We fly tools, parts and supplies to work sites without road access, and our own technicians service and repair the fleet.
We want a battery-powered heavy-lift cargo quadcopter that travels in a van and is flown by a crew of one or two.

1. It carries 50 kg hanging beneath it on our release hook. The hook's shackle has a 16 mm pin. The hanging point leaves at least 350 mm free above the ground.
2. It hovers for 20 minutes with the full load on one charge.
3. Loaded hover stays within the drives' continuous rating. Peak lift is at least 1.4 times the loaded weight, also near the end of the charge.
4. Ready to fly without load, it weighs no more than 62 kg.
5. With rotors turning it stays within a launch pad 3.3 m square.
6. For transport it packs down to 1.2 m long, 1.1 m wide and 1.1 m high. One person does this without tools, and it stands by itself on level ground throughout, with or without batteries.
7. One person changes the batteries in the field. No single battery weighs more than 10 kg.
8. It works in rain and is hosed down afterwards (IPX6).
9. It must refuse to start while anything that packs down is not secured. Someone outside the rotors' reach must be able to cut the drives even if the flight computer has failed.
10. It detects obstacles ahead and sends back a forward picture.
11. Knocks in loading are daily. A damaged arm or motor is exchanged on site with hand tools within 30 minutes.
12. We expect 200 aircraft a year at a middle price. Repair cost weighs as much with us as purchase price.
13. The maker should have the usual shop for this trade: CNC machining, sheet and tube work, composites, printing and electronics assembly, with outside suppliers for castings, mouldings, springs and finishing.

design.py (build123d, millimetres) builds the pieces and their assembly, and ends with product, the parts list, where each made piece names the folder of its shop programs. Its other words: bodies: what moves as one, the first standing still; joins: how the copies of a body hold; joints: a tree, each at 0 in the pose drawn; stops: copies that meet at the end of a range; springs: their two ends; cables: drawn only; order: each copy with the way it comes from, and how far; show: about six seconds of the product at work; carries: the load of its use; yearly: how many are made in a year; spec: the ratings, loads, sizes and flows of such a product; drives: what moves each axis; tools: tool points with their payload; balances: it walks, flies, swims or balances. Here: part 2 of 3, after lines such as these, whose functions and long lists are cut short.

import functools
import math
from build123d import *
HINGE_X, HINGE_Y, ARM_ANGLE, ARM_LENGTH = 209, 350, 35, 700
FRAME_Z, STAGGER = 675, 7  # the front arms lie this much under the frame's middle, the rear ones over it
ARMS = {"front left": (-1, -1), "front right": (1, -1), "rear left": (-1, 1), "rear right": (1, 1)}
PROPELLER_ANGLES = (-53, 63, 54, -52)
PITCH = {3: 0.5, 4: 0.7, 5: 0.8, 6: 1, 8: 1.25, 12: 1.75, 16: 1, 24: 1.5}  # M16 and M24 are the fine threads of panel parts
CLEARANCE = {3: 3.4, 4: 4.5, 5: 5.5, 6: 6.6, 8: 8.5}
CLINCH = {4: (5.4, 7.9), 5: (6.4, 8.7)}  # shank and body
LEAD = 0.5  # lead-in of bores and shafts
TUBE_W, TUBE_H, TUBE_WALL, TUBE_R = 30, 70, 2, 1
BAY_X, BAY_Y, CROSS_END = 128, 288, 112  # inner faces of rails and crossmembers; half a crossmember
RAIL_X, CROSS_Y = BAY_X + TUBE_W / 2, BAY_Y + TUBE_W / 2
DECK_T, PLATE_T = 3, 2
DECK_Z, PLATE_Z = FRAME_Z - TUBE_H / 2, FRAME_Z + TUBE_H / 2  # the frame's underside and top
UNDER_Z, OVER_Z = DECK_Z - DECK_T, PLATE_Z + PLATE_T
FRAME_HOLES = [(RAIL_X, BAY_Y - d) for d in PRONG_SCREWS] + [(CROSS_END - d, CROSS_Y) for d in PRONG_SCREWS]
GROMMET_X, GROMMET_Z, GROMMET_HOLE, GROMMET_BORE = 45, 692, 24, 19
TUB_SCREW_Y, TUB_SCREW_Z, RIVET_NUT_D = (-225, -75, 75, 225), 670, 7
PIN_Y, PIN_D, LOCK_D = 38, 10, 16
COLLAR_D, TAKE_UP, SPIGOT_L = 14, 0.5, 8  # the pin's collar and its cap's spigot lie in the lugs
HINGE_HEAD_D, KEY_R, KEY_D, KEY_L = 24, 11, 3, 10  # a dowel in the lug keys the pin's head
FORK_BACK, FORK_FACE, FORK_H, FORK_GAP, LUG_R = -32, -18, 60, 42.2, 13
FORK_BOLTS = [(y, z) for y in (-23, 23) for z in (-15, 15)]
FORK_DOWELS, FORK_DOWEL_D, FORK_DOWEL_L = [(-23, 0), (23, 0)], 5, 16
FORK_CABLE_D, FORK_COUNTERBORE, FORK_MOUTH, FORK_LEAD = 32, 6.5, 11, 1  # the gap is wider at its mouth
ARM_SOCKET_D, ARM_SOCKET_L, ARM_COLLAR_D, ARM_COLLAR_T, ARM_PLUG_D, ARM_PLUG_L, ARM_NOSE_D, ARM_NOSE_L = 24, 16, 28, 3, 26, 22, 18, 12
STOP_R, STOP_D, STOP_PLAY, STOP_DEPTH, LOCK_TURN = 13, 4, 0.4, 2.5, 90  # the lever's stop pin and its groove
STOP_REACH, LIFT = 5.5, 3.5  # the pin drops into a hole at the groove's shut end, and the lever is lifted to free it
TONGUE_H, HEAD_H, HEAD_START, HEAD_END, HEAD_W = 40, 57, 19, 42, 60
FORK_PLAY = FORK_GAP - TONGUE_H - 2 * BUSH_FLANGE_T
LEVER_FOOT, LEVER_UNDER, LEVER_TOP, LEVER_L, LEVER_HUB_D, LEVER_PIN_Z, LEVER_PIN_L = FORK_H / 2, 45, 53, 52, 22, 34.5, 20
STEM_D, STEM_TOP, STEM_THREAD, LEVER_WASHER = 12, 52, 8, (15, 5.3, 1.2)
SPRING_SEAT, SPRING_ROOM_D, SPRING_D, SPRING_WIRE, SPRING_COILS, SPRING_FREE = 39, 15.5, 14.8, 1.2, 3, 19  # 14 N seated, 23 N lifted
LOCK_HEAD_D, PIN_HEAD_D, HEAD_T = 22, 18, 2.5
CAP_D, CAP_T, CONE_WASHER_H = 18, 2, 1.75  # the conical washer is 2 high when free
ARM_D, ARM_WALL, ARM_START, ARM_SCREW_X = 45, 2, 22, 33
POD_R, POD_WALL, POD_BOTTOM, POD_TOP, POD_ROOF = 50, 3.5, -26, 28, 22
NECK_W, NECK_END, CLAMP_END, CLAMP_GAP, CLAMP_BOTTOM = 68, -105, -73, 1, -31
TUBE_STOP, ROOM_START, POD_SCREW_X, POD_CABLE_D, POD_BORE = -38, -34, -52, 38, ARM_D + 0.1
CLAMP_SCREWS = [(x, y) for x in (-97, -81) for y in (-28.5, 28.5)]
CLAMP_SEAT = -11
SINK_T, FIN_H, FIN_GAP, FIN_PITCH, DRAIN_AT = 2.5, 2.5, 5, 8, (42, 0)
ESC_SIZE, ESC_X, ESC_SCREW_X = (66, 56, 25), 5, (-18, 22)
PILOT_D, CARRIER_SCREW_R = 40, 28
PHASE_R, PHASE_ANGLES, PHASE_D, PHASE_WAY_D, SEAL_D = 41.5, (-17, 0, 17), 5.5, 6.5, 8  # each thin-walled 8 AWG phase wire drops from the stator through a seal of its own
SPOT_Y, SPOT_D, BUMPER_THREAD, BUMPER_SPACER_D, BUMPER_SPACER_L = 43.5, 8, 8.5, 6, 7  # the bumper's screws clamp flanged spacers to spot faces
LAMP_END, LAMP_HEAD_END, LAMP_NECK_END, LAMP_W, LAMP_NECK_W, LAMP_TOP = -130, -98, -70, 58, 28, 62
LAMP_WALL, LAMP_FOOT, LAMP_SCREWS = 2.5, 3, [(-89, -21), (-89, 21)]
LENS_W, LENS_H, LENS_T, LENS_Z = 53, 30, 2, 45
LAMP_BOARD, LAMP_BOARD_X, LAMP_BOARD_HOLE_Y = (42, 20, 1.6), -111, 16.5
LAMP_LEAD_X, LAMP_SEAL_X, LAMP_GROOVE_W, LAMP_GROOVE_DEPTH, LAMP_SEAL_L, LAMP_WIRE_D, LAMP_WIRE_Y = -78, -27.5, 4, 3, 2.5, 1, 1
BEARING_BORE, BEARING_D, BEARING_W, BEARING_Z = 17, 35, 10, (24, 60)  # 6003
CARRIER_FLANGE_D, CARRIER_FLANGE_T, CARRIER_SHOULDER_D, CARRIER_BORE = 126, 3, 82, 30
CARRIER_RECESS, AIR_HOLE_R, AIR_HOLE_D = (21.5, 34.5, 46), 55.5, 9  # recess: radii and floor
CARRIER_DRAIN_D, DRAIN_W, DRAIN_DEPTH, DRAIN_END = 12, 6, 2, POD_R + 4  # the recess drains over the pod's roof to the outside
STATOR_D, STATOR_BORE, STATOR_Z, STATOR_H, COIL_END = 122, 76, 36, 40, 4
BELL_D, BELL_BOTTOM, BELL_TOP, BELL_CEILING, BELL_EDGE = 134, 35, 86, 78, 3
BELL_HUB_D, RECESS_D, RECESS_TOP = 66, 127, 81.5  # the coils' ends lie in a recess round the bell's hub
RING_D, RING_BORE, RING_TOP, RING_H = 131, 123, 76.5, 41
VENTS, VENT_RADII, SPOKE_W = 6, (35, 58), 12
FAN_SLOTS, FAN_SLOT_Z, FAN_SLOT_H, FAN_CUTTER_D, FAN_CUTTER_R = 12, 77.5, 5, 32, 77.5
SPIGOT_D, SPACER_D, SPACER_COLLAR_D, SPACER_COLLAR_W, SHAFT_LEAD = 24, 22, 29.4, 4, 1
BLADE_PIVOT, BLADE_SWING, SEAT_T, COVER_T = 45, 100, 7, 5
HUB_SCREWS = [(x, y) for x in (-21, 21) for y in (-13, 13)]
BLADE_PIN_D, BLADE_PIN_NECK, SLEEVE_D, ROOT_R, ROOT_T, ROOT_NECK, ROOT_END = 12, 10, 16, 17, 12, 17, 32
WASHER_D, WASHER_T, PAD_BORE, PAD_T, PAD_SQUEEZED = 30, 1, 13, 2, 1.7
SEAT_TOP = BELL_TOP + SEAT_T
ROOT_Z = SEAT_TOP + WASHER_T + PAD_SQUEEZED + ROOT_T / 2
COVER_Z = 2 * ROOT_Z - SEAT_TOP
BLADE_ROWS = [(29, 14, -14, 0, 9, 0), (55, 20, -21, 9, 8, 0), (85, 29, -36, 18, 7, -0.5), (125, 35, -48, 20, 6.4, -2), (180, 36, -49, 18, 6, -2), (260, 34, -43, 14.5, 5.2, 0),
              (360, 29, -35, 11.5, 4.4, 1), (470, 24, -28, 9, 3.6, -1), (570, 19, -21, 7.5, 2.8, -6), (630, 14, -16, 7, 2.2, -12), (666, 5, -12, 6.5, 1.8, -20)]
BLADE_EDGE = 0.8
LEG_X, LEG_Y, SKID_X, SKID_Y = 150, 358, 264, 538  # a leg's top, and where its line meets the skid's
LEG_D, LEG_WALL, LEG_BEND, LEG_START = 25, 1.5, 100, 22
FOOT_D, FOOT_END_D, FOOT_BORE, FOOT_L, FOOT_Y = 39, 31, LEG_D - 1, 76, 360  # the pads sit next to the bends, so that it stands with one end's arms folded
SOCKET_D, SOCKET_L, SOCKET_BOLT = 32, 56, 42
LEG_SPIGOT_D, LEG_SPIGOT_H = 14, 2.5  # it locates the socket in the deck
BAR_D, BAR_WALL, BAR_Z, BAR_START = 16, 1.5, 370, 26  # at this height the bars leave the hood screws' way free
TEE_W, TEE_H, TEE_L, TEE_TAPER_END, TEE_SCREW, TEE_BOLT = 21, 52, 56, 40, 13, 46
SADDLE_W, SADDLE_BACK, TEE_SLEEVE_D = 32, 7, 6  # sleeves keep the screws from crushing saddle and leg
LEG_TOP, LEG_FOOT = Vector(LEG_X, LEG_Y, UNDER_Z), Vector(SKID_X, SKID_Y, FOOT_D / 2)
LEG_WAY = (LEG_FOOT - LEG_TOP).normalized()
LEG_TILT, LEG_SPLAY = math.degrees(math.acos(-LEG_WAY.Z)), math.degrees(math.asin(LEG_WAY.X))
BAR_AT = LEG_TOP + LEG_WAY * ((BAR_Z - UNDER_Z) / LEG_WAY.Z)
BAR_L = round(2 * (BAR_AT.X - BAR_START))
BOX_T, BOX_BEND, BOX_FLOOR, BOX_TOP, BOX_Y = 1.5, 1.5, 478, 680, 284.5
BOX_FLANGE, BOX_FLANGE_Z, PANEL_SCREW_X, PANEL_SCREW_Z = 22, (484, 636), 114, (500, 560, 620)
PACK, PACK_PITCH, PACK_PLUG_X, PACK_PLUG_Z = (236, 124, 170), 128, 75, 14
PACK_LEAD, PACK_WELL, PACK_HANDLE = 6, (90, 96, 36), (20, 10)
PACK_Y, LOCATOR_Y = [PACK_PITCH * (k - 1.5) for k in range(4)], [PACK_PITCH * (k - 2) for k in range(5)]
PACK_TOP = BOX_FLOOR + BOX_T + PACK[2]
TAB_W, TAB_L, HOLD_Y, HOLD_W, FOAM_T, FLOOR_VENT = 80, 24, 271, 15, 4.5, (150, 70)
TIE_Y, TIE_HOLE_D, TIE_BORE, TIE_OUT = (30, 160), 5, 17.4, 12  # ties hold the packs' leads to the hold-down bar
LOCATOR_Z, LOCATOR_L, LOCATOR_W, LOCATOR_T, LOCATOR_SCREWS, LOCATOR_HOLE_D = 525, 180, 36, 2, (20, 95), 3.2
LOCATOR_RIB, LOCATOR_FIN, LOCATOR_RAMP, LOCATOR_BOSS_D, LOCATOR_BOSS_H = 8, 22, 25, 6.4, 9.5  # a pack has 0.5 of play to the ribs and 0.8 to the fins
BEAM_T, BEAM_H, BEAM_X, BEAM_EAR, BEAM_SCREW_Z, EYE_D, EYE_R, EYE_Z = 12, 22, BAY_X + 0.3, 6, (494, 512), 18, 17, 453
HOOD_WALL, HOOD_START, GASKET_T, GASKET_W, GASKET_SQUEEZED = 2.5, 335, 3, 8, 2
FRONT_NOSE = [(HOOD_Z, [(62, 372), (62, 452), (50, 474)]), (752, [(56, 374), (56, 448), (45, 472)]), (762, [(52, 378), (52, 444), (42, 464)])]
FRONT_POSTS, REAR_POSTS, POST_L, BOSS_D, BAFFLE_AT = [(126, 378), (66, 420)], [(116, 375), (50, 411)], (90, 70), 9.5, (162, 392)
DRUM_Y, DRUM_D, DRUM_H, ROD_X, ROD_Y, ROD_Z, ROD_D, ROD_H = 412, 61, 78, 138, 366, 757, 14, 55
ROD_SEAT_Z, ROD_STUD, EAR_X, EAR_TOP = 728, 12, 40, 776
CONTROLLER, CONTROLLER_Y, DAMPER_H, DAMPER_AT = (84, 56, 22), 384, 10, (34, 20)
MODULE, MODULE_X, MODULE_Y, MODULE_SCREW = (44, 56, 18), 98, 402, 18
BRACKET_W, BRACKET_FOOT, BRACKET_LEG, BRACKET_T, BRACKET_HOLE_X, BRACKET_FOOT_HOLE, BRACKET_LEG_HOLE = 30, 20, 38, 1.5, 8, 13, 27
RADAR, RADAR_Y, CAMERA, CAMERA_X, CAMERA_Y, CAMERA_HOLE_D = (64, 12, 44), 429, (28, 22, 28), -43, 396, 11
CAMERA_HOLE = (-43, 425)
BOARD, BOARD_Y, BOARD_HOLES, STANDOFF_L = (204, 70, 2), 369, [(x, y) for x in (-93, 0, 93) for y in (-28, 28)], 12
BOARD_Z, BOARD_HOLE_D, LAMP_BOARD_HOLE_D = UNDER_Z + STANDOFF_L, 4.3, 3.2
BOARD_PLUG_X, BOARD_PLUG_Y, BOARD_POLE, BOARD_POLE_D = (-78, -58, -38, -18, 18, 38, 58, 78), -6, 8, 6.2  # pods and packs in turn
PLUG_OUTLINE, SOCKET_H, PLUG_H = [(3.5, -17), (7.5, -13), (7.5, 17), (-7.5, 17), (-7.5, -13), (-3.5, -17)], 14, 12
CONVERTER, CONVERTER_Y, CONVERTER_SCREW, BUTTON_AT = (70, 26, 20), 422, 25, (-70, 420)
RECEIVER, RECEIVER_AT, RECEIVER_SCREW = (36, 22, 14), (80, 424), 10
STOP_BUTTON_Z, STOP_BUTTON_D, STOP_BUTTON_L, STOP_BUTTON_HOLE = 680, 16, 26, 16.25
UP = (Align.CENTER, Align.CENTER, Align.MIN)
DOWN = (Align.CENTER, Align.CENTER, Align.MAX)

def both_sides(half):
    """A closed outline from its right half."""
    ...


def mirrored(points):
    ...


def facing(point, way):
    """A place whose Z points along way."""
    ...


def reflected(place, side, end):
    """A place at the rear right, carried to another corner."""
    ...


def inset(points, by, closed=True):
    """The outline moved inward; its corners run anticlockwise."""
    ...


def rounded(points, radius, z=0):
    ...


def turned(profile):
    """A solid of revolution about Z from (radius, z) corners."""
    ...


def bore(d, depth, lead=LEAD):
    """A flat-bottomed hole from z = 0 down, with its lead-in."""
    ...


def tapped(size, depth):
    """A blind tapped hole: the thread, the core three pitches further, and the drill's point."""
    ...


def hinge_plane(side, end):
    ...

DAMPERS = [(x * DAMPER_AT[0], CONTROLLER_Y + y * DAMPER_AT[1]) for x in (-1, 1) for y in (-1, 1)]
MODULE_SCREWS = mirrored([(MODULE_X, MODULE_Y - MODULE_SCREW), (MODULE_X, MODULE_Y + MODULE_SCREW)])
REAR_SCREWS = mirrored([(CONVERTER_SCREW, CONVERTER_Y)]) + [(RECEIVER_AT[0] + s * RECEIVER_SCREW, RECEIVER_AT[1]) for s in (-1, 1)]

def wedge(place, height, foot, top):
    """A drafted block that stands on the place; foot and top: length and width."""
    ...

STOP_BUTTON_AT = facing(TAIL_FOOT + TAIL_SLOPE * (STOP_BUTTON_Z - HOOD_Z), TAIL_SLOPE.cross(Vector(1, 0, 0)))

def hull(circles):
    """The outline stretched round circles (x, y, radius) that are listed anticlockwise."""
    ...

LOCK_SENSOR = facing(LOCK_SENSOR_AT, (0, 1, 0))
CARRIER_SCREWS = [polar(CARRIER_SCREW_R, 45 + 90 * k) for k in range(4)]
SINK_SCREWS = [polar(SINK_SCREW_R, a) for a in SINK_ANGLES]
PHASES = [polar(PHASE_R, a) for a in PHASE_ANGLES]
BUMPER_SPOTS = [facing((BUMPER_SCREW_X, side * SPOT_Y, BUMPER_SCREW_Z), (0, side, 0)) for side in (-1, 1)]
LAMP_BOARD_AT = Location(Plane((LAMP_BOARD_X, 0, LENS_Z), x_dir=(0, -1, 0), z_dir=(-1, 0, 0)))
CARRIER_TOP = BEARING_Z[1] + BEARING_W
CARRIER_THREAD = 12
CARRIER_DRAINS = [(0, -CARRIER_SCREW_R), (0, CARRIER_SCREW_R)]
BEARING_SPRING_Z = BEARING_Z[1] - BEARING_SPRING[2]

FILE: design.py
def make_stator_carrier():
    """The lower bearing is pressed in (N7) and takes the thrust on its shoulder; the upper one floats (H7) on a wave spring that preloads both."""
    low, tight, free, pilot, stator, flange = BEARING_Z[0], BEARING_D / 2 - 0.01, BEARING_D / 2 + 0.01, PILOT_D / 2 - 0.02, STATOR_BORE / 2 - 0.03, POD_TOP + CARRIER_FLANGE_T
    with BuildPart() as carrier:
        add(turned([(tight + LEAD, low), (pilot - LEAD, low), (pilot, low + LEAD), (pilot, POD_TOP), (CARRIER_FLANGE_D / 2, POD_TOP), (CARRIER_FLANGE_D / 2, flange), (CARRIER_SHOULDER_D / 2, flange),
                    (CARRIER_SHOULDER_D / 2, STATOR_Z), (stator, STATOR_Z), (stator, CARRIER_TOP - LEAD), (stator - LEAD, CARRIER_TOP), (free + LEAD, CARRIER_TOP), (free, CARRIER_TOP - LEAD),
                    (free, BEARING_SPRING_Z), (CARRIER_BORE / 2, BEARING_SPRING_Z), (CARRIER_BORE / 2, low + BEARING_W), (tight, low + BEARING_W), (tight, low + LEAD)]))
        with BuildSketch(Plane.XY.offset(CARRIER_RECESS[2])):
            Circle(CARRIER_RECESS[1])
            Circle(CARRIER_RECESS[0], mode=Mode.SUBTRACT)
        extrude(amount=CARRIER_TOP, mode=Mode.SUBTRACT)
        with Locations(*CARRIER_DRAINS):
            Hole(CARRIER_DRAIN_D / 2)
        with BuildSketch(Plane.XY.offset(POD_TOP)):
            with PolarLocations((CARRIER_SCREW_R + DRAIN_END) / 2, len(CARRIER_DRAINS), 90):
                SlotCenterToCenter(DRAIN_END - CARRIER_SCREW_R, DRAIN_W)
        extrude(amount=DRAIN_DEPTH, mode=Mode.SUBTRACT)
        with Locations(*PHASES):
            Hole(PHASE_WAY_D / 2)
        with PolarLocations(AIR_HOLE_R, 12, 15):
            Hole(AIR_HOLE_D / 2)
        with Locations(*[facing((x, y, POD_TOP), (0, 0, -1)) for x, y in CARRIER_SCREWS]):
            add(tapped(6, CARRIER_THREAD), mode=Mode.SUBTRACT)
    return carrier.part


def make_motor_bell():
    """With magnet ring and shaft it is balanced to G6.3 by putty under its top"""
    r, ring = BELL_D / 2, RING_D / 2
    with BuildPart() as bell:
        add(turned([(ring + LEAD, BELL_BOTTOM), (r, BELL_BOTTOM), (r, BELL_TOP - BELL_EDGE), (r - BELL_EDGE, BELL_TOP), (BEARING_BORE / 2 + LEAD, BELL_TOP), (BEARING_BORE / 2, BELL_TOP - LEAD),
                    (BEARING_BORE / 2, BELL_CEILING), (RECESS_D / 2, BELL_CEILING), (RECESS_D / 2, RING_TOP), (ring, RING_TOP), (ring, BELL_BOTTOM + LEAD)]))
        with BuildSketch(Plane.XY.offset(BELL_CEILING)):
            Circle(RECESS_D / 2)
            Circle(BELL_HUB_D / 2, mode=Mode.SUBTRACT)
        extrude(amount=RECESS_TOP - BELL_CEILING, mode=Mode.SUBTRACT)
        with BuildSketch(Plane.XY.offset(BELL_CEILING)) as vents:
            Circle(VENT_RADII[1])
            Circle(VENT_RADII[0], mode=Mode.SUBTRACT)
            with PolarLocations(0, VENTS // 2, 0, 180):
                Rectangle(BELL_D, SPOKE_W, mode=Mode.SUBTRACT)
            fillet(vents.vertices(), 4.5)
        extrude(amount=BELL_TOP - BELL_CEILING, mode=Mode.SUBTRACT)
        with Locations(*HUB_SCREWS):
            Hole(5 / 2)
        with BuildSketch(Plane.XY.offset(FAN_SLOT_Z)):
            with PolarLocations(FAN_CUTTER_R, FAN_SLOTS, 180 / FAN_SLOTS):
                Circle(FAN_CUTTER_D / 2)
        extrude(amount=FAN_SLOT_H, mode=Mode.SUBTRACT)
    return bell.part


SHAFT_END = BEARING_Z[0] + 0.5


def make_rotor_shaft():
    """Its head holds the bell down against the thrust, and centres the propeller. It is pressed through bell and bell spacer first,
    and its shank then slides through the bearings and guides the magnets over the stator."""
    r, seat, head, step = BEARING_BORE / 2 - 0.005, BEARING_BORE / 2 + 0.02, SPIGOT_D / 2 - 0.04, CARRIER_TOP + 0.5
    with BuildPart() as shaft:
        add(turned([(0, SHAFT_END), (r - SHAFT_LEAD, SHAFT_END), (r, SHAFT_END + SHAFT_LEAD), (r, step), (seat, step + 1), (seat, BELL_TOP), (head, BELL_TOP), (head, BELL_TOP + 4 - LEAD), (head - LEAD, BELL_TOP + 4), (0, BELL_TOP + 4)]))
        with Locations(facing((0, 0, SHAFT_END), (0, 0, -1))):
            add(tapped(8, 15), mode=Mode.SUBTRACT)
    return shaft.part


def ring(outside, inside, height):
    with BuildPart() as piece:
        Cylinder(outside / 2, height, align=UP)
        Hole(inside / 2)
    return piece.part


def make_bearing_spacer():
    """Its collar keeps it in the middle of the carrier until the shaft is in. It grows with the carrier when they warm."""
    r, inside, length = SPACER_D / 2, BEARING_BORE / 2 + 0.05, BEARING_Z[1] - BEARING_Z[0] - BEARING_W
    low, high = (length - SPACER_COLLAR_W) / 2, (length + SPACER_COLLAR_W) / 2
    with BuildPart() as spacer:
        add(turned([(inside, 0), (r, 0), (r, low), (SPACER_COLLAR_D / 2, low), (SPACER_COLLAR_D / 2, high), (r, high), (r, length), (inside + LEAD, length), (inside, length - LEAD)]))
    return spacer.part


def make_bell_spacer():
    length = BELL_CEILING - CARRIER_TOP
    with BuildPart() as spacer:
        Cylinder(SPACER_D / 2, length, align=UP)
        with Locations((0, 0, length)):
            add(bore(BEARING_BORE, length), mode=Mode.SUBTRACT)
    return spacer.part


def make_thrust_washer():
    return ring(SPACER_D, CLEARANCE[8], 3)


# ---------------------------------------------------------------- propeller

PIVOTS = [(-BLADE_PIVOT, 0), (BLADE_PIVOT, 0)]


def make_hub_seat():
    with BuildPart() as seat:
        extrude(Pos(0, 0, BELL_TOP) * hull([(-BLADE_PIVOT, 0, 16), (0, 0, 24), (BLADE_PIVOT, 0, 16), (0, 0, 24)]), SEAT_T, dir=(0, 0, 1))
        with Locations(facing((0, 0, BELL_TOP), (0, 0, -1))):
            add(bore(SPIGOT_D, SEAT_T), mode=Mode.SUBTRACT)
        with Locations(*[facing((x, y, BELL_TOP), (0, 0, -1)) for x, y in PIVOTS]):
            add([bore(BLADE_PIN_D, SEAT_T, 0), bore(PIN_HEAD_D + 0.5, HEAD_T + 0.2, 0)], mode=Mode.SUBTRACT)
        with Locations(*HUB_SCREWS):
            Hole(CLEARANCE[5] / 2)
    return seat.part


def make_hub_cover():
    with BuildPart() as cover:
        with BuildSketch() as outline:
            with Locations(*PIVOTS):
                Circle(WASHER_D / 2)
            Rectangle(2 * BLADE_PIVOT, 17)
            fillet(outline.vertices().filter_by(lambda v: abs(v.Y) > 1), 10)
            with Locations(*PIVOTS):
                Circle(BLADE_PIN_NECK / 2, mode=Mode.SUBTRACT)
        extrude(amount=COVER_T)
    return cover.part


def make_blade_pin():
    head, r, neck, top = BELL_TOP + 0.2, BLADE_PIN_D / 2 + 0.02, BLADE_PIN_NECK / 2 - 0.03, COVER_Z + COVER_T - 0.3
    with BuildPart() as pin:
        add(turned([(0, head), (PIN_HEAD_D / 2, head), (PIN_HEAD_D / 2, head + HEAD_T), (r, head + HEAD_T), (r, COVER_Z - 0.3), (r - 0.3, COVER_Z), (neck, COVER_Z), (neck, top - LEAD), (neck - LEAD, top), (0, top)]))
        with Locations((0, 0, top)):
            add(tapped(6, 13), mode=Mode.SUBTRACT)
    return pin.part


def make_root_sleeve():
    """Bonded into the root. Bronze, for the blade's pull."""
    return ring(SLEEVE_D - 0.05, BLADE_PIN_D + 0.1, ROOT_T)


def make_blade_washer():
    return ring(WASHER_D, BLADE_PIN_D + 0.4, WASHER_T)


def make_blade_pad():
    return ring(WASHER_D, PAD_BORE, PAD_T)


def blade_line(row, skin):
    """Points from trailing to leading edge, of the upper face (skin 1) or the lower (-1)."""
    x, lead, trail, angle, thickness, rise = row
    points = []
    for k in range(13):
        back = (1 + math.cos(math.pi * k / 12)) / 2
        y = lead + (trail - lead) * back
        camber = 0.16 * (lead - trail) * back * (1 - back) * min(angle / 10, 1) * (x > ROOT_END)
        half = BLADE_EDGE / 2 + (thickness - BLADE_EDGE) * 1.3 * math.sqrt(back) * (1 - back)
        points.append(Vector(x, y, rise + y * math.tan(math.radians(angle)) + camber + skin * half))
    return points


def blade_section(row):
    upper, lower = blade_line(row, 1), blade_line(row, -1)[::-1]
    steps = list(range(len(upper)))
    return Wire([Edge.make_spline(upper, parameters=steps), Edge.make_line(upper[-1], lower[0]), Edge.make_spline(lower, parameters=steps), Edge.make_line(lower[-1], upper[0])])


@functools.cache
def make_anticlockwise_blade():
    with BuildPart() as root:
        with BuildSketch() as eye:
            Circle(ROOT_R)
            Rectangle(ROOT_END, 2 * ROOT_NECK, align=(Align.MIN, Align.CENTER))
            fillet(eye.vertices().group_by(Axis.X)[-1], 2)
        for way in (-1, 1):
            extrude(eye.sketch, way * ROOT_T / 2, taper=1.5)
    with BuildPart() as blade:
        add(root.solid().fuse(Solid.make_loft([blade_section(row) for row in BLADE_ROWS]), tol=0.001))
        Hole(SLEEVE_D / 2)
    return blade.part


def make_clockwise_blade():
    with BuildPart() as blade:
        add(mirror(make_anticlockwise_blade(), Plane.XZ, mode=Mode.PRIVATE))
    return blade.part


# ---------------------------------------------------------------- landing gear

HOOP = Location(Plane((SKID_X, 0, FOOT_D / 2), x_dir=(0, 1, 0), z_dir=Vector(0, 1, 0).cross(Vector(LEG_X - SKID_X, 0, UNDER_Z - FOOT_D / 2))))
SOCKET = Location(Plane(LEG_TOP, x_dir=LEG_WAY.cross(Vector(0, 0, 1).cross(LEG_WAY)), z_dir=-LEG_WAY))
TEE = Location(Plane(BAR_AT, x_dir=(-1, 0, 0), z_dir=(0, -LEG_WAY.Y, -LEG_WAY.Z)))
TEE_LEG = Rot(0, LEG_SPLAY, 0)  # the leg, seen from the tee
HOOP_END = (HOOP.inverse() * SOCKET * Pos(0, 0, -LEG_START)).position
# The saddle's screws run fore and aft, where the leg's side bending leaves its wall unloaded
TEE_SCREWS = [TEE * TEE_LEG * facing((0, 0, z), (0, -1, 0)) for z in (-TEE_SCREW, TEE_SCREW)]
# holes in the rear leg, as (place, diameter, depth); the front leg has their mirror images
HOOP_HOLES = [(HOOP.inverse() * SOCKET * facing((0, -LEG_D / 2, -SOCKET_BOLT), (0, -1, 0)), 5.2, LEG_D + 3)]
HOOP_HOLES += [(HOOP.inverse() * place * Pos(0, 0, LEG_D / 2), TEE_SLEEVE_D + 0.2, LEG_D + 3) for place in TEE_SCREWS]


def make_skid_hoop():
    """Both legs of one side and the skid between them, in the XY plane."""
    with BuildPart() as hoop:
        with BuildLine():
            FilletPolyline((0, 0), (SKID_Y, 0), (HOOP_END.X, HOOP_END.Y), radius=LEG_BEND)
        with BuildSketch(Plane.YZ):
            Circle(LEG_D / 2)
            Circle(LEG_D / 2 - LEG_WALL, mode=Mode.SUBTRACT)
        sweep()
        for place, d, depth in HOOP_HOLES:
            with Locations(place * Pos(0, 0, 1)):
                Cylinder(d / 2, depth + 1, align=DOWN, mode=Mode.SUBTRACT)
        mirror(about=Plane.YZ)
    return hoop.part


SOCKET_FACE = Rot(0, LEG_TILT, 0)


def make_leg_socket():
    """Z runs up the leg; the slanted end lies flat under the deck."""
    with BuildPart() as socket:
        with Locations((0, 0, -SOCKET_L)):
            Cylinder(SOCKET_D / 2, SOCKET_L + 10, align=UP)
        split(bisect_by=Plane(SOCKET_FACE), keep=Keep.BOTTOM)
        with Locations(facing((0, 0, -SOCKET_L), (0, 0, -1))):
            add(bore(LEG_D + 0.2, SOCKET_L - LEG_START), mode=Mode.SUBTRACT)
        with Locations(SOCKET_FACE):
            add(turned([(0, -1), (LEG_SPIGOT_D / 2, -1), (LEG_SPIGOT_D / 2, LEG_SPIGOT_H - LEAD), (LEG_SPIGOT_D / 2 - LEAD, LEG_SPIGOT_H), (0, LEG_SPIGOT_H)]))
            Hole(8 / 2, LEG_START + 3)
        with Locations(facing((0, 0, -SOCKET_BOLT), (0, 1, 0))):
            Hole(5.2 / 2)
    return socket.part


def make_crossbar():
    with BuildPart() as bar:
        with BuildSketch(Plane.YZ):
            Circle(BAR_D / 2)
            Circle(BAR_D / 2 - BAR_WALL, mode=Mode.SUBTRACT)
        extrude(amount=BAR_L / 2, both=True)
        with Locations(*[facing((s * (BAR_AT.X - TEE_BOLT), 0, 0), (0, 1, 0)) for s in (-1, 1)]):
            Hole(CLEARANCE[4] / 2)
    return bar.part


def make_crossbar_tee():
    """A saddle whose cheeks straddle the leg, and that tapers to the crossbar's socket."""
    saddle = Plane(TEE_LEG * Location(Plane.YZ))
    with BuildPart() as tee:
        for plane, size in ((saddle.offset(-SADDLE_BACK), (SADDLE_W, TEE_H)), (saddle.offset(SADDLE_BACK), (SADDLE_W, TEE_H)), *((Plane.YZ.offset(x), (TEE_W + 2, TEE_W)) for x in (TEE_TAPER_END, TEE_L))):
            with BuildSketch(plane):
                RectangleRounded(*size, 3)
        loft(ruled=True)
        with BuildSketch(Plane(TEE_LEG)):
            with Locations((-LEG_D / 2, 0)):
                SlotCenterToCenter(LEG_D, LEG_D + 0.1)
        extrude(amount=TEE_H, both=True, mode=Mode.SUBTRACT)
        with Locations(facing((TEE_L, 0, 0), (1, 0, 0))):
            add(bore(BAR_D + 0.5, TEE_L - BAR_START + 0.5), mode=Mode.SUBTRACT)
        with Locations(*[TEE.inverse() * place for place in TEE_SCREWS]):
            Hole((TEE_SLEEVE_D + 0.3) / 2)
        with Locations(facing((TEE_BOLT, 0, 0), (0, 1, 0))):
            Hole(CLEARANCE[4] / 2)
    return tee.part


def make_skid_pad():
    r, end, half = FOOT_D / 2, FOOT_END_D / 2, FOOT_L / 2
    outside = [(end, half), (r, half - 9), (r, 7), (r - 1.5, 4)]
    with BuildPart() as pad:
        add(turned([(FOOT_BORE / 2, half), *outside, *[(x, -z) for x, z in reversed(outside)], (FOOT_BORE / 2, -half)]))
    return pad.part


# ---------------------------------------------------------------- battery box

def bent_strip(plane, corners, thickness, radius, start, end):
    """Sheet whose middle runs through the corners in the plane, from start to end along the plane's normal."""
    with BuildPart() as strip:
        with BuildSketch(plane.offset(start)):
            with BuildLine():
                FilletPolyline(*corners, radius=radius + thickness / 2)
            trace(line_width=thickness)
        extrude(amount=end - start, dir=plane.z_dir)
    return strip.part


BOX_HALF = BOX_Y - BOX_T - BOX_BEND  # to where the end flanges begin to bend
LOCATOR_HOLES = [(y, LOCATOR_Z + up) for y in LOCATOR_Y for up in LOCATOR_SCREWS]


def make_battery_tub():
    wall, floor, end = BAY_X - BOX_T / 2, BOX_FLOOR + BOX_T / 2, BOX_Y - BOX_T / 2
    with BuildPart() as tub:
        add(bent_strip(Plane.XZ, [(-wall, BOX_TOP), (-wall, floor), (wall, floor), (wall, BOX_TOP)], BOX_T, BOX_BEND, -BOX_HALF, BOX_HALF))
        for sx, sy in ARMS.values():
            add(bent_strip(Plane.XY, [(sx * wall, sy * (BOX_HALF - 5)), (sx * wall, sy * end), (sx * (BAY_X - BOX_FLANGE), sy * end)], BOX_T, BOX_BEND, *BOX_FLANGE_Z))
        with BuildSketch(Plane.XY.offset(BOX_FLOOR)):
            with Locations(*[(0, y) for y in PACK_Y]):
                RectangleRounded(*FLOOR_VENT, 15)
        extrude(amount=BOX_T, mode=Mode.SUBTRACT)
        with BuildSketch(Plane.YZ):
            with Locations(*[(y, TUB_SCREW_Z) for y in TUB_SCREW_Y]):
                Circle(CLEARANCE[5] / 2)
            with Locations(*[(0, z) for z in BEAM_SCREW_Z]):
                Circle(CLINCH[5][0] / 2)
            with Locations(*LOCATOR_HOLES):
                Circle(LOCATOR_HOLE_D / 2)
        extrude(amount=BAY_X, both=True, mode=Mode.SUBTRACT)
        with BuildSketch(Plane.XZ):
            with Locations(*mirrored([(PANEL_SCREW_X, z) for z in PANEL_SCREW_Z])):
                Circle(CLINCH[4][0] / 2)
        extrude(amount=BOX_Y, both=True, mode=Mode.SUBTRACT)
    return tub.part


TAB_TOP = PACK_TOP + BOX_T + BOX_BEND


def make_end_panel():
    """Drawn for the rear; its tab carries the hold-down bar."""
    with BuildPart() as panel:
        with BuildSketch(Plane.XZ.offset(-BOX_Y)):
            with Locations((0, (BOX_FLOOR + PACK_TOP) / 2)):
                RectangleRounded(2 * BAY_X, PACK_TOP - BOX_FLOOR, 2)
            with Locations(*mirrored([(PANEL_SCREW_X, z) for z in PANEL_SCREW_Z])):
                Circle(CLEARANCE[4] / 2, mode=Mode.SUBTRACT)
        extrude(amount=-BOX_T)
        middle = BOX_Y + BOX_T / 2
        add(bent_strip(Plane.YZ, [(middle, PACK_TOP - 5), (middle, TAB_TOP - BOX_T / 2), (BOX_Y + BOX_T - TAB_L, TAB_TOP - BOX_T / 2)], BOX_T, BOX_BEND, -TAB_W / 2, TAB_W / 2))
        with Locations((0, HOLD_Y, TAB_TOP)):
            Hole(CLINCH[5][0] / 2)
    return panel.part


def locator_body():
    """Lies on the tub's wall at z = 0, with Y upward. The fin stands between two packs, and the ribs keep them off the tub's screws; all three run out in ramps at the top."""
    with BuildPart() as body:
        add(wedge(Pos(0, LOCATOR_L / 2), LOCATOR_T, (LOCATOR_W, LOCATOR_L), (LOCATOR_W - 0.1, LOCATOR_L - 0.1)))
        for x, high, thick in ((0, LOCATOR_FIN, 2.6), (2 - LOCATOR_W / 2, LOCATOR_RIB, LOCATOR_T), (LOCATOR_W / 2 - 2, LOCATOR_RIB, LOCATOR_T)):
            for z, ramp in ((LOCATOR_T, 0), (high, LOCATOR_RAMP)):
                draft = (z - LOCATOR_T) * math.tan(math.radians(0.75))
                with BuildSketch(Plane.XY.offset(z)):
                    with Locations((x, (LOCATOR_L - ramp) / 2)):
                        Rectangle(thick - 2 * draft, LOCATOR_L - 1 - ramp - 2 * draft)
            loft(ruled=True)
        with Locations(*[(0, y, LOCATOR_T) for y in LOCATOR_SCREWS]):
            Cone(LOCATOR_BOSS_D / 2 + 0.15, LOCATOR_BOSS_D / 2, LOCATOR_BOSS_H - LOCATOR_T, align=UP)
    return body.part


def make_pack_locator():
    with BuildPart() as locator:
        add(locator_body())
        with Locations(*[(0, y) for y in LOCATOR_SCREWS]):
            Cone(1.2, 1.05, LOCATOR_BOSS_H - 0.8, align=UP, mode=Mode.SUBTRACT)
    return locator.part


def make_hold_down_bar():
    with BuildPart() as bar:
        with BuildSketch(Plane.XZ):
            RectangleRounded(HOLD_W, HOLD_W, TUBE_R)
            Rectangle(HOLD_W - 2 * TUBE_WALL, HOLD_W - 2 * TUBE_WALL, mode=Mode.SUBTRACT)
        extrude(amount=HOLD_Y + 9, both=True)
        with Locations((0, -HOLD_Y), (0, HOLD_Y)):
            Hole(CLEARANCE[5] / 2)
        with Locations(*[facing((0, y, 0), (1, 0, 0)) for y in TIE_Y]):
            Hole(TIE_HOLE_D / 2)
    return bar.part


def make_hold_down_foam():
    with BuildPart() as foam:
        Box(HOLD_W - 2, 2 * PACK_Y[-1] + PACK[1], FOAM_T, align=DOWN)
    return foam.part


def make_payload_beam():
    """Straddles the box; the eye takes a shackle or a cargo release."""
    inner, outer, top = BEAM_X, BEAM_X + BEAM_EAR, BEAM_SCREW_Z[-1] + 9
    with BuildPart() as beam:
        with BuildSketch(Plane.XZ) as outline:
            Polygon(*both_sides([(60, BOX_FLOOR - BEAM_H), (outer, BOX_FLOOR - 10), (outer, top), (inner, top), (inner, BOX_FLOOR)]), align=None)
            with Locations((0, EYE_Z)):
                Circle(EYE_R)
            fillet(outline.vertices().filter_by(lambda v: abs(v.X) > 5), 2)
            with Locations((0, EYE_Z)):
                Circle(EYE_D / 2, mode=Mode.SUBTRACT)
        extrude(amount=BEAM_T / 2, both=True)
        with Locations(*[facing((0, 0, z), (1, 0, 0)) for z in BEAM_SCREW_Z]):
            Hole(CLEARANCE[5] / 2)
    return beam.part


def make_sensor_bracket():
    """Its foot lies on z = 0 toward -y, and its leg's face is y = 0."""
    middle = BRACKET_T / 2
    with BuildPart() as bracket:
        add(bent_strip(Plane.YZ, [(-BRACKET_FOOT, middle), (-middle, middle), (-middle, BRACKET_LEG)], BRACKET_T, BOX_BEND, -BRACKET_W / 2, BRACKET_W / 2))
        with Locations(*mirrored([(BRACKET_HOLE_X, -BRACKET_FOOT_HOLE)])):
            Hole(CLEARANCE[4] / 2)
        with Locations(*[facing((s * BRACKET_HOLE_X, 0, BRACKET_LEG_HOLE), (0, 1, 0)) for s in (-1, 1)]):
            Hole(CLEARANCE[3] / 2)
    return bracket.part


# ---------------------------------------------------------------- bought parts

def screw(size, length, head, key, key_depth):
    """head: its (radius, z) corners from the bearing face up."""
    tip = min(0.6, 0.12 * size)
    with BuildPart() as piece:
        add(turned([(0, -length), (size / 2 - tip, -length), (size / 2, tip - length), (size / 2, 0), *head, (0, head[-1][1])]))
        with BuildSketch(Plane.XY.offset(head[-1][1])):
            RegularPolygon(key / 2, 6, major_radius=False)
        extrude(amount=-key_depth, mode=Mode.SUBTRACT)
    return piece.part


def cap_screw(size, length):  # ISO 4762
    d, key = {3: (5.5, 2.5), 4: (7, 3), 5: (8.5, 4), 6: (10, 5)}[size]
    return screw(size, length, [(d / 2, 0), (d / 2, 0.9 * size), (0.45 * d, size)], key, 0.55 * size)

def button_screw(size, length):  # ISO 7380
    d, key = {3: (5.7, 2), 4: (7.6, 2.5), 5: (9.5, 3), 6: (10.5, 4), 8: (14, 5)}[size]
    high = 0.55 * size
    return screw(size, length, [(d / 2, 0), (d / 2, 0.15 * high), (0.45 * d, 0.4 * high), (0.35 * d, 0.72 * high), (0.22 * d, high)], key, 0.6 * high)


def nut(size, across, height, collar=0):
    with BuildPart() as piece:
        with BuildSketch():
            RegularPolygon(across / 2, 6, major_radius=False)
        extrude(amount=height)
        if collar:
            Cylinder(0.44 * across, collar, align=UP)
        Hole(size / 2)
    return piece.part


def sleeve(inside, *steps):
    """A bored round part; steps: (diameter, from z, to z) from the bottom up."""
    return turned([(inside / 2, steps[0][1]), *[(d / 2, z) for d, *ends in steps for z in ends], (inside / 2, steps[-1][2])])


def hex_spacer(length):
    """Its stud points down from z = 0."""
    with BuildPart() as spacer:
        with BuildSketch():
            RegularPolygon(7 / 2, 6, major_radius=False)
        extrude(amount=length)
        Cylinder(4 / 2, 7, align=DOWN)
        with Locations((0, 0, length)):
            Hole(4 / 2, 10)
    return spacer.part


def clinch_nut(size):
    return sleeve(size, (CLINCH[size][0], -0.9, 0), (CLINCH[size][1], 0, 2))


def dowel(d, length):  # ISO 2338
    r, edge = d / 2, d / 10
    return turned([(0, 0), (r - edge, 0), (r, edge), (r, length - edge), (r - edge, length), (0, length)])


def tapping_screw():  # 2.9 x 9.5
    return screw(2.9, 9.5, [(2.75, 0), (2.75, 1.4), (1.8, 2.4)], 2, 1.3)


def module(size, holes, thread, depth=7):
    """A cased unit that stands on z = 0, with tapped holes in its underside."""
    with BuildPart() as case:
        with BuildSketch():
            RectangleRounded(size[0], size[1], 4)
        extrude(amount=size[2])
        chamfer(case.edges().group_by(Axis.Z)[-1], 1.5)
        with Locations(*holes):
            Cylinder(thread / 2, depth, align=UP, mode=Mode.SUBTRACT)
    return case.part


def threads(holes, size, depth=7):
    return [{"male": False, "d": size, "pitch": PITCH[size], "from": [x, y, 0], "to": [x, y, depth]} for x, y in holes]


def stud(size, length):
    return [{"male": True, "d": size, "pitch": PITCH[size], "from": [0, 0, 0], "to": [0, 0, -length]}]


ESC_HOLES = [(x - ESC_X, 0) for x in ESC_SCREW_X]
CONTROLLER_HOLES = [(x, y - CONTROLLER_Y) for x, y in DAMPERS]
MODULE_HOLES, CONVERTER_HOLES, SENSOR_HOLES = [(0, -MODULE_SCREW), (0, MODULE_SCREW)], mirrored([(CONVERTER_SCREW, 0)]), mirrored([(BRACKET_HOLE_X, 0)])
RECEIVER_HOLES = mirrored([(RECEIVER_SCREW, 0)])


def make_camera():
    with BuildPart() as camera:
        add(module((CAMERA[0], CAMERA[2], CAMERA[1]), SENSOR_HOLES, 3))
        add(turned([(0, CAMERA[1]), (8, CAMERA[1]), (8, CAMERA[1] + 9), (6, CAMERA[1] + 9), (0, CAMERA[1] + 10)]))
    return camera.part


def make_stator():
    """36 teeth, each with its coil."""
    with BuildPart() as stator:
        add(ring(STATOR_D, STATOR_BORE, STATOR_H))
        with PolarLocations(STATOR_D / 2, 36, 5):
            Box(5, 2, 3 * STATOR_H, mode=Mode.SUBTRACT)
        with BuildSketch(Plane.XY.offset(-COIL_END)):
            with PolarLocations(51, 36):
                Rectangle(13, 7)
        extrude(amount=STATOR_H + 2 * COIL_END)
    return stator.part


def make_magnet_ring():
    """42 magnets in their steel ring."""
    with BuildPart() as magnets:
        add(ring(RING_D - 0.08, RING_BORE, RING_H))
        with PolarLocations(RING_BORE / 2, 42):
            Box(4, 1.2, 3 * RING_H, mode=Mode.SUBTRACT)
    return magnets.part


def make_battery_pack():
    """Its handle lies flush over a well for the fingers, above the centre of mass."""
    with BuildPart() as pack:
        with BuildSketch():
            RectangleRounded(PACK[0], PACK[1], 7)
        extrude(amount=PACK[2])
        chamfer(pack.edges().group_by(Axis.Z)[0], PACK_LEAD)
        with BuildSketch(Plane.XY.offset(PACK[2])):
            RectangleRounded(*PACK_WELL[:2], 8)
        extrude(amount=-PACK_WELL[2], mode=Mode.SUBTRACT)
        with BuildSketch(Plane.XZ):
            with Locations((0, PACK[2] - PACK_HANDLE[1] / 2)):
                RectangleRounded(*PACK_HANDLE, 3)
        extrude(amount=PACK_WELL[1] / 2, both=True)
        with Locations((PACK_PLUG_X, 0, PACK[2])):  # keyed socket
            Box(26, 12, 12, align=DOWN, mode=Mode.SUBTRACT)
    return pack.part


def make_pack_plug():
    with BuildPart() as plug:
        Box(26.06, 12.06, 12, align=DOWN)
        Box(32, 22, PACK_PLUG_Z, align=UP)
    return plug.part


def make_board_socket():  # its chamfered side is the key
    with BuildPart() as socket:
        extrude(rounded(PLUG_OUTLINE, 1), SOCKET_H, dir=(0, 0, 1))
        extrude(rounded(inset(PLUG_OUTLINE, 1), 0.5, SOCKET_H), 10, dir=(0, 0, -1), mode=Mode.SUBTRACT)
    return socket.part


def make_board_plug():
    with BuildPart() as plug:
        extrude(rounded(PLUG_OUTLINE, 1, SOCKET_H), PLUG_H, dir=(0, 0, 1))
        extrude(rounded(inset(PLUG_OUTLINE, 0.97), 0.5, SOCKET_H), 10, dir=(0, 0, -1))
    return plug.part


def make_conical_washer():  # DIN 6796 M6, half flattened
    return turned([(3.2, CONE_WASHER_H - 1.5), (6.5, 0), (7, 0), (7, 1.5), (3.7, CONE_WASHER_H), (3.2, CONE_WASHER_H)])


def make_lamp_seal():
    with BuildPart() as seal:
        Cylinder((SEAL_D + 0.8) / 2, LAMP_SEAL_L, align=UP)
        with Locations((0, -LAMP_WIRE_Y), (0, LAMP_WIRE_Y)):
            Hole(LAMP_WIRE_D / 2)
    return seal.part


def plug_nose(d):
    """Round, with a flat for a key; it points down from the socket's collar."""
    with BuildPart() as nose:
        with Locations((0, 0, ARM_COLLAR_T)):
            Cylinder(d / 2, ARM_NOSE_L, align=DOWN)
        split(bisect_by=Plane.YZ.offset(d / 2 - 2), keep=Keep.BOTTOM)
    return nose.part


def make_arm_socket():
    with BuildPart() as socket:
        Cylinder(ARM_SOCKET_D / 2, ARM_SOCKET_L, align=DOWN)
        Cylinder(ARM_COLLAR_D / 2, ARM_COLLAR_T, align=UP)
        add(plug_nose(ARM_NOSE_D), mode=Mode.SUBTRACT)
    return socket.part


def make_arm_plug():
    r, end = ARM_PLUG_D / 2, ARM_COLLAR_T + ARM_PLUG_L
    with BuildPart() as plug:
        add(turned([(0, ARM_COLLAR_T), (r, ARM_COLLAR_T), (r, end - 6), (r - 3, end), (0, end)]))
        add(plug_nose(ARM_NOSE_D + 0.06))
    return plug.part


def make_lead_tie():
    """Its barbed stem points down from z = 0."""
    r = TIE_HOLE_D / 2
    with BuildPart() as tie:
        add(turned([(0, -6), (r - 1, -6), (r + 0.4, -TUBE_WALL), (r - 0.1, -TUBE_WALL), (r - 0.1, 0), (0, 0)]))
        Box(8, 8, TIE_OUT - TIE_BORE / 2 - 0.3, align=UP)
        with Locations(facing((0, 0, TIE_OUT), (0, 1, 0))):
            Cylinder(TIE_BORE / 2 + 1, 4.8)
            Hole(TIE_BORE / 2)
    return tie.part


def make_stop_button():
    r = STOP_BUTTON_D / 2
    return turned([(0, -STOP_BUTTON_L), (r - 1, -STOP_BUTTON_L), (r - 1, -14), (r, -14), (r, 0), (r + 2, 0), (r + 2, 3), (r - 2, 3), (r - 2, 7), (12, 7), (12, 11), (8, 14), (0, 14)])


def make_grommet():
    return sleeve(GROMMET_BORE, (GROMMET_HOLE + 4, -TUBE_WALL - 1.5, -TUBE_WALL), (GROMMET_HOLE, -TUBE_WALL, 0), (GROMMET_HOLE + 4, 0, 1.5))


def make_satellite_antenna():
    r = DRUM_D / 2
    return turned([(0, -12), (6, -12), (6, 0), (r + 1, 0), (r + 1, 8), (r, 10), (r - 0.5, DRUM_H - 3), (r - 3.5, DRUM_H), (0, DRUM_H)])


def make_rod_antenna():
    r = ROD_D / 2
    return turned([(0, -ROD_STUD), (3, -ROD_STUD), (3, 0), (r + 0.5, 0), (r + 0.5, 9), (r, 10), (r - 0.5, ROD_H - 1.5), (r - 2, ROD_H), (0, ROD_H)])


def make_damper():
    return turned([(0, -5), (1.5, -5), (1.5, 0), (5, 0), (4, DAMPER_H / 2), (5, DAMPER_H), (1.5, DAMPER_H), (1.5, DAMPER_H - 6), (0, DAMPER_H - 6)])


def make_thumb_screw():  # DIN 464
    return turned([(0, -20), (2.5, -20), (2.5, 0), (5, 0), (5, 7.5), (10, 7.5), (10, 11.5), (0, 11.5)])


def make_arming_button():
    with BuildPart() as button:
        add(turned([(0, -14), (4.75, -14), (4.75, -DECK_T), (3.5, -DECK_T), (3.5, 0), (5.5, 0), (5.5, 1.8), (3.5, 1.8), (3.5, 3), (2, 3), (2, 8), (0, 8)]))
        with Locations((-2, 0, -14), (2, 0, -14)):
            Box(2, 0.6, 5, align=DOWN)
    return button.part


# ---------------------------------------------------------------- where each copy stands

def corners(*places):
    return [reflected(place, *signs) for signs in ARMS.values() for place in places]


def on(frames, *places):
    return [frame * place for frame in frames for place in places or [Pos()]]


def upright(points, z, way=1):
    return [Pos(x, y, z) * Rot(90 - 90 * way, 0, 0) for x, y in points]


OVER = Rot(180, 0, 0)
ENDS = FRONT, REAR = Rot(0, 0, 180), Pos()
HINGES = [Location(hinge_plane(*signs)) for signs in ARMS.values()]
HINGE_UP = [-side * end for side, end in ARMS.values()]  # 1 where the hinge's Z points up
PINS = [hinge * Pos(0, PIN_Y, 0) * Rot(90 - 90 * up, 0, 0) for hinge, up in zip(HINGES, HINGE_UP)]
LOCKS = [hinge * Pos(0, -PIN_Y, 0) * Rot(90 + 90 * side, 0, 0) for hinge, (side, end) in zip(HINGES, ARMS.values())]  # levers under the front arms, over the rear ones
KNUCKLES = [hinge * Pos(0, 0, -up * FORK_PLAY / 2) for hinge, up in zip(HINGES, HINGE_UP)]  # drawn down onto the lower lug
ROOTS = [Location(Plane(Plane(knuckle).origin, x_dir=Plane(knuckle).x_dir, z_dir=(0, 0, 1))) for knuckle in KNUCKLES]
HINGE_CAPS = on(PINS, Pos(0, 0, -FORK_H / 2 - HEAD_T))
PODS = on(ROOTS, Pos(ARM_LENGTH, 0, 0))
ROTORS = [Pos(pod.position) * Rot(0, 0, angle) for pod, angle in zip(PODS, PROPELLER_ANGLES)]
BLADES = on(ROTORS, *[Rot(0, 0, turn) * Pos(BLADE_PIVOT, 0, 0) for turn in (0, 180)])
ANTICLOCKWISE = [side == end for side, end in ARMS.values()]
BRACKETS = [FRONT * Pos(0, RADAR_Y, DECK_Z), FRONT * Pos(-CAMERA_X, CAMERA_Y, UNDER_Z) * Rot(0, 180, 0)]
SENSOR_AT = Pos(0, 0, BRACKET_LEG_HOLE) * Rot(-90, 0, 0)
MIDDLE = Pos(0, 0, FRAME_Z)
PANEL_SCREWS = mirrored([(PANEL_SCREW_X, z) for z in PANEL_SCREW_Z])
BEAM_SCREWS = [facing((0, 0, z), (side, 0, 0)) for side in (-1, 1) for z in BEAM_SCREW_Z]
TUB_SCREWS = [facing((side * BAY_X, y, TUB_SCREW_Z), (-side, 0, 0)) for side in (-1, 1) for y in TUB_SCREW_Y]
HOOD_SCREWS = [end * place for end, screws in zip(ENDS, (FRONT_POSTS, REAR_POSTS)) for place in upright(mirrored(screws), 0, -1)]
POST_TOPS = [Pos(0, 0, DECK_Z + POST_L[k // 4]) * place for k, place in enumerate(HOOD_SCREWS)]
STANDOFFS = [(x, BOARD_Y + y) for x, y in BOARD_HOLES]
LOCATORS = [end * Location(Plane((BAY_X - BOX_T, y, LOCATOR_Z), x_dir=(0, -1, 0), z_dir=(-1, 0, 0))) for end in ENDS for y in LOCATOR_Y]
HOLD_Z = TAB_TOP + HOLD_W / 2
ARM_PLUGS = on(HINGES, facing((FORK_BACK, 0, 0), (1, 0, 0)))
BOARD_PLUGS = upright([(x, BOARD_Y + BOARD_PLUG_Y) for x in BOARD_PLUG_X], BOARD_Z + BOARD[2])

PLACES = {
    "Side rail": [end * MIDDLE * Pos(RAIL_X, 0, 0) for end in ENDS],
    "Front crossmember": [MIDDLE * Pos(0, -CROSS_Y, 0)],
    "Rear crossmember": [MIDDLE * Pos(0, CROSS_Y, 0)],
    "Left corner block": [MIDDLE * OVER, MIDDLE],
    "Right corner block": [MIDDLE * OVER, MIDDLE],
    "Top plate": on(ENDS, Pos(0, 0, PLATE_Z)),
    "Front deck": [FRONT * Pos(0, 0, UNDER_Z)],
    "Rear deck": [Pos(0, 0, UNDER_Z)],
    "Frame screw": on(ENDS, *upright(mirrored(FRAME_HOLES), OVER_Z), *upright(mirrored(FRAME_HOLES), UNDER_Z, -1)),
    "Rivet nut": TUB_SCREWS,
    "Grommet": [facing((x, CROSS_Y + s * TUBE_W / 2, GROMMET_Z), (0, s, 0)) for s in (-1, 1) for x in (-GROMMET_X, GROMMET_X)],
    "Front hood": [FRONT], "Rear hood": [REAR],
    "Front gasket": [FRONT * Pos(0, 0, DECK_Z)], "Rear gasket": [Pos(0, 0, DECK_Z)],
    "Lip gasket": on(ENDS, Pos(0, 0, OVER_Z)),
    "Hood insert": POST_TOPS, "Front post": POST_TOPS[:4], "Rear post": POST_TOPS[4:],
    "Hood screw": [Pos(0, 0, UNDER_Z) * place for place in HOOD_SCREWS],
    "Skid hoop": on(ENDS, HOOP),
    "Skid pad": corners(facing((SKID_X, FOOT_Y, FOOT_D / 2), (0, 1, 0))),
    "Leg socket": corners(SOCKET),
    "Leg bolt": corners(Pos(LEG_X, LEG_Y, OVER_Z)),
    "Socket bolt": corners(SOCKET * facing((0, -SOCKET_D / 2, -SOCKET_BOLT), (0, -1, 0))),
    "Socket nut": corners(SOCKET * facing((0, SOCKET_D / 2, -SOCKET_BOLT), (0, 1, 0))),
    "Crossbar": on(ENDS, Location(Plane((0, BAR_AT.Y, BAR_Z), x_dir=(1, 0, 0), z_dir=Plane(TEE).z_dir))),
    "Crossbar tee": corners(TEE),
    "Tee sleeve": corners(*on(TEE_SCREWS, Pos(0, 0, -SADDLE_W / 2))),
    "Tee screw": corners(*on(TEE_SCREWS, Pos(0, 0, SADDLE_W / 2))),
    "Saddle nut": corners(*on(TEE_SCREWS, OVER * Pos(0, 0, SADDLE_W / 2))),
    "Tee bolt": corners(TEE * facing((TEE_BOLT, -TEE_W / 2 - 1, 0), (0, -1, 0))),
    "Tee nut": corners(TEE * facing((TEE_BOLT, TEE_W / 2 + 1, 0), (0, 1, 0))),
    "Battery tub": [Pos()], "End panel": on(ENDS),
    "Panel nut": on(ENDS, *[facing((x, BOX_Y - BOX_T, z), (0, -1, 0)) for x, z in PANEL_SCREWS]),
    "Panel screw": on(ENDS, *[facing((x, BOX_Y + BOX_T, z), (0, 1, 0)) for x, z in PANEL_SCREWS]),
    "Tub screw": on(TUB_SCREWS, Pos(0, 0, BOX_T)),
    "Pack locator": LOCATORS,
    "Locator screw": on(LOCATORS, *upright([(0, y) for y in LOCATOR_SCREWS], -BOX_T, -1)),
    "Payload beam": [Pos()],
    "Beam nut": on(BEAM_SCREWS, Pos(0, 0, BAY_X - BOX_T) * OVER),
    "Beam screw": on(BEAM_SCREWS, Pos(0, 0, BEAM_X + BEAM_EAR)),
    "Battery pack": [Pos(0, y, BOX_FLOOR + BOX_T) * end for y, end in zip(PACK_Y, 2 * ENDS)],
    "Pack plug": [Pos(0, y, PACK_TOP) * end * Pos(PACK_PLUG_X, 0, 0) for y, end in zip(PACK_Y, 2 * ENDS)],
    "Hold-down bar": [Pos(0, 0, HOLD_Z)], "Hold-down foam": [Pos(0, 0, TAB_TOP)],
    "Lead tie": [Pos(side * HOLD_W / 2, y, HOLD_Z) * Rot(0, side * 90, 0) for side in (-1, 1) for y in TIE_Y],
    "Tab nut": on(ENDS, Pos(0, HOLD_Y, TAB_TOP - BOX_T) * OVER),
    "Thumb screw": on(ENDS, Pos(0, HOLD_Y, TAB_TOP + HOLD_W)),
    "Hinge fork": HINGES, "Arm knuckle": KNUCKLES,
    "Fork bolt": on(HINGES, *[facing((FORK_FACE - FORK_COUNTERBORE, y, z), (1, 0, 0)) for y, z in FORK_BOLTS]),
    "Fork dowel": on(HINGES, *[facing((FORK_BACK - FORK_DOWEL_L / 2, y, z), (1, 0, 0)) for y, z in FORK_DOWELS]),
    "Arm socket": ARM_PLUGS, "Arm plug": ARM_PLUGS,
    "Hinge bush": on(on(PINS, Pos(0, 0, -FORK_PLAY / 2)), Pos(0, 0, TONGUE_H / 2), OVER * Pos(0, 0, TONGUE_H / 2)),
    "Hinge pin": on(PINS, Rot(0, 0, 180)), "Hinge cap": HINGE_CAPS,
    "Key pin": on(PINS, Pos(-KEY_R, 0, FORK_H / 2 + TAKE_UP + HEAD_T - KEY_L)),
    "Conical washer": on(HINGE_CAPS, OVER),
    "Hinge screw": on(HINGE_CAPS, OVER * Pos(0, 0, CONE_WASHER_H)),
    "Lock shaft": LOCKS, "Lock lever": LOCKS,
    "Lock spring": on(LOCKS, Pos(0, 0, SPRING_SEAT)),
    "Lever washer": on(LOCKS, Pos(0, 0, STEM_TOP)),
    "Lever screw": on(LOCKS, Pos(0, 0, STEM_TOP + LEVER_WASHER[2])),
    "Lever pin": on(LOCKS, facing((0, -LEVER_PIN_L / 2, LEVER_PIN_Z), (0, 1, 0))),
    "Stop pin": on(LOCKS, Pos(STOP_R, 0, LEVER_FOOT - STOP_REACH)),
    "Lock sensor": on(KNUCKLES, LOCK_SENSOR),
    "Left arm tube": ROOTS[::2], "Right arm tube": ROOTS[1::2],
    "Knuckle screw": on(KNUCKLES, Pos(ARM_SCREW_X, 0, HEAD_H / 2), OVER * Pos(ARM_SCREW_X, 0, HEAD_H / 2)),
    "Pod base": PODS, "Clamp cap": PODS, "Heat sink": PODS, "Pod bumper": PODS, "Lamp housing": PODS, "Stator carrier": PODS,
    "Clamp screw": on(PODS, *upright(CLAMP_SCREWS, CLAMP_SEAT, -1)),
    "Pod screw": on(PODS, *[facing((POD_SCREW_X, s * NECK_W / 2, 0), (0, s, 0)) for s in (-1, 1)]),
    "Sink screw": on(PODS, *upright(SINK_SCREWS, POD_BOTTOM - SINK_T, -1)),
    "Speed controller": on(PODS, Pos(ESC_X, 0, POD_BOTTOM)),
    "Controller screw": on(PODS, *upright([(x, 0) for x in ESC_SCREW_X], POD_BOTTOM - SINK_T, -1)),
    "Bumper spacer": on(PODS, *BUMPER_SPOTS),
    "Bumper screw": on(on(PODS, *BUMPER_SPOTS), Pos(0, 0, BUMPER_SPACER_L)),
    "Lamp screw": on(PODS, *upright(LAMP_SCREWS, POD_TOP + LAMP_FOOT)),
    "Lamp lens": on(PODS, LAMP_BOARD_AT * Pos(0, 0, LAMP_BOARD_X - LAMP_END - LENS_T)),
    "Lamp board": on(PODS, LAMP_BOARD_AT),
    "Lamp board screw": on(on(PODS, LAMP_BOARD_AT), *upright(mirrored([(LAMP_BOARD_HOLE_Y, 0)]), LAMP_BOARD[2])),
    "Carrier screw": on(PODS, *upright(CARRIER_SCREWS, POD_ROOF, -1)),
    "Roof bush": on(PODS, *upright(PHASES, POD_ROOF, -1)),
    "Lamp seal": on(PODS, Pos(LAMP_SEAL_X, 0, POD_ROOF), Pos(LAMP_LEAD_X, 0, POD_TOP + 1)),
    "Stator": on(PODS, Pos(0, 0, STATOR_Z)),
    "Bearing outer ring": on(PODS, *[Pos(0, 0, z) for z in BEARING_Z]),
    "Bearing inner ring": on(ROTORS, *[Pos(0, 0, z) for z in BEARING_Z]),
    "Bearing spring": on(PODS, Pos(0, 0, BEARING_SPRING_Z)),
    "Bearing spacer": on(ROTORS, Pos(0, 0, BEARING_Z[0] + BEARING_W)),
    "Bell spacer": on(ROTORS, Pos(0, 0, CARRIER_TOP)),
    "Thrust washer": on(ROTORS, Pos(0, 0, BEARING_Z[0] - 3)),
    "Shaft screw": on(ROTORS, Pos(0, 0, BEARING_Z[0] - 3) * OVER),
    "Motor bell": ROTORS, "Rotor shaft": ROTORS, "Hub seat": ROTORS,
    "Magnet ring": on(ROTORS, Pos(0, 0, RING_TOP - RING_H)),
    "Hub screw": on(ROTORS, *upright(HUB_SCREWS, SEAT_TOP)),
    "Hub cover": on(ROTORS, Pos(0, 0, COVER_Z)),
    "Blade pin": BLADES,
    "Pin cap": on(BLADES, Pos(0, 0, COVER_Z + COVER_T)),
    "Pin screw": on(BLADES, Pos(0, 0, COVER_Z + COVER_T + CAP_T)),
    "Blade washer": on(BLADES, Pos(0, 0, SEAT_TOP), Pos(0, 0, COVER_Z - WASHER_T)),
    "Blade pad": on(BLADES, Pos(0, 0, SEAT_TOP + WASHER_T), Pos(0, 0, COVER_Z - WASHER_T - PAD_T)),
    "Root sleeve": on(BLADES, Pos(0, 0, ROOT_Z - ROOT_T / 2)),
    "Anticlockwise blade": [blade * Pos(0, 0, ROOT_Z) for k, blade in enumerate(BLADES) if ANTICLOCKWISE[k // 2]],
    "Clockwise blade": [blade * Pos(0, 0, ROOT_Z) for k, blade in enumerate(BLADES) if not ANTICLOCKWISE[k // 2]],
    "Flight controller": [FRONT * Pos(0, CONTROLLER_Y, DECK_Z + DAMPER_H)],
    "Damper": on([FRONT], *upright(DAMPERS, DECK_Z + DAMPER_H, -1)),
    "Damper screw": on([FRONT], *upright(DAMPERS, UNDER_Z, -1)),
    "Satellite receiver": [FRONT * Pos(MODULE_X, MODULE_Y, DECK_Z)],
    "Data radio": [FRONT * Pos(-MODULE_X, MODULE_Y, DECK_Z)],
    "Converter": [Pos(0, CONVERTER_Y, DECK_Z)],
    "Stop receiver": [Pos(*RECEIVER_AT, DECK_Z)],
    "Module screw": on([FRONT], *upright(MODULE_SCREWS, UNDER_Z, -1)) + upright(REAR_SCREWS, UNDER_Z, -1),
    "Sensor bracket": BRACKETS,
    "Bracket nut": on(BRACKETS, *upright(mirrored([(BRACKET_HOLE_X, -BRACKET_FOOT_HOLE)]), -DECK_T, -1)),
    "Bracket screw": on(BRACKETS, *upright(mirrored([(BRACKET_HOLE_X, -BRACKET_FOOT_HOLE)]), BRACKET_T)),
    "Radar": [BRACKETS[0] * SENSOR_AT], "Camera": [BRACKETS[1] * SENSOR_AT],
    "Sensor screw": on(on(BRACKETS, SENSOR_AT), *upright(SENSOR_HOLES, -BRACKET_T, -1)),
    "Camera grommet": [Pos(CAMERA_HOLE[0], -CAMERA_HOLE[1], DECK_Z)],
    "Satellite antenna": [Pos(0, -DRUM_Y, FRONT_NOSE[-1][0])],
    "Antenna nut": [Pos(0, -DRUM_Y, FRONT_NOSE[-1][0] - HOOD_WALL) * OVER],
    "Rod antenna": upright(mirrored([(ROD_X, -ROD_Y)]), ROD_Z),
    "Rod nut": upright(mirrored([(ROD_X, -ROD_Y)]), ROD_Z - HOOD_WALL, -1),
    "Distribution board": [Pos(0, BOARD_Y, BOARD_Z)],
    "Board socket": BOARD_PLUGS, "Board plug": BOARD_PLUGS,
    "Standoff": upright(STANDOFFS, UNDER_Z),
    "Board screw": upright(STANDOFFS, BOARD_Z + BOARD[2]),
    "Arming button": upright([BUTTON_AT], UNDER_Z, -1),
    "Stop button": [STOP_BUTTON_AT],
    "Button nut": [STOP_BUTTON_AT * OVER * Pos(0, 0, HOOD_WALL + 0.02)],
}


def copies(name, piece):
    return [place * piece for place in PLACES[name]]
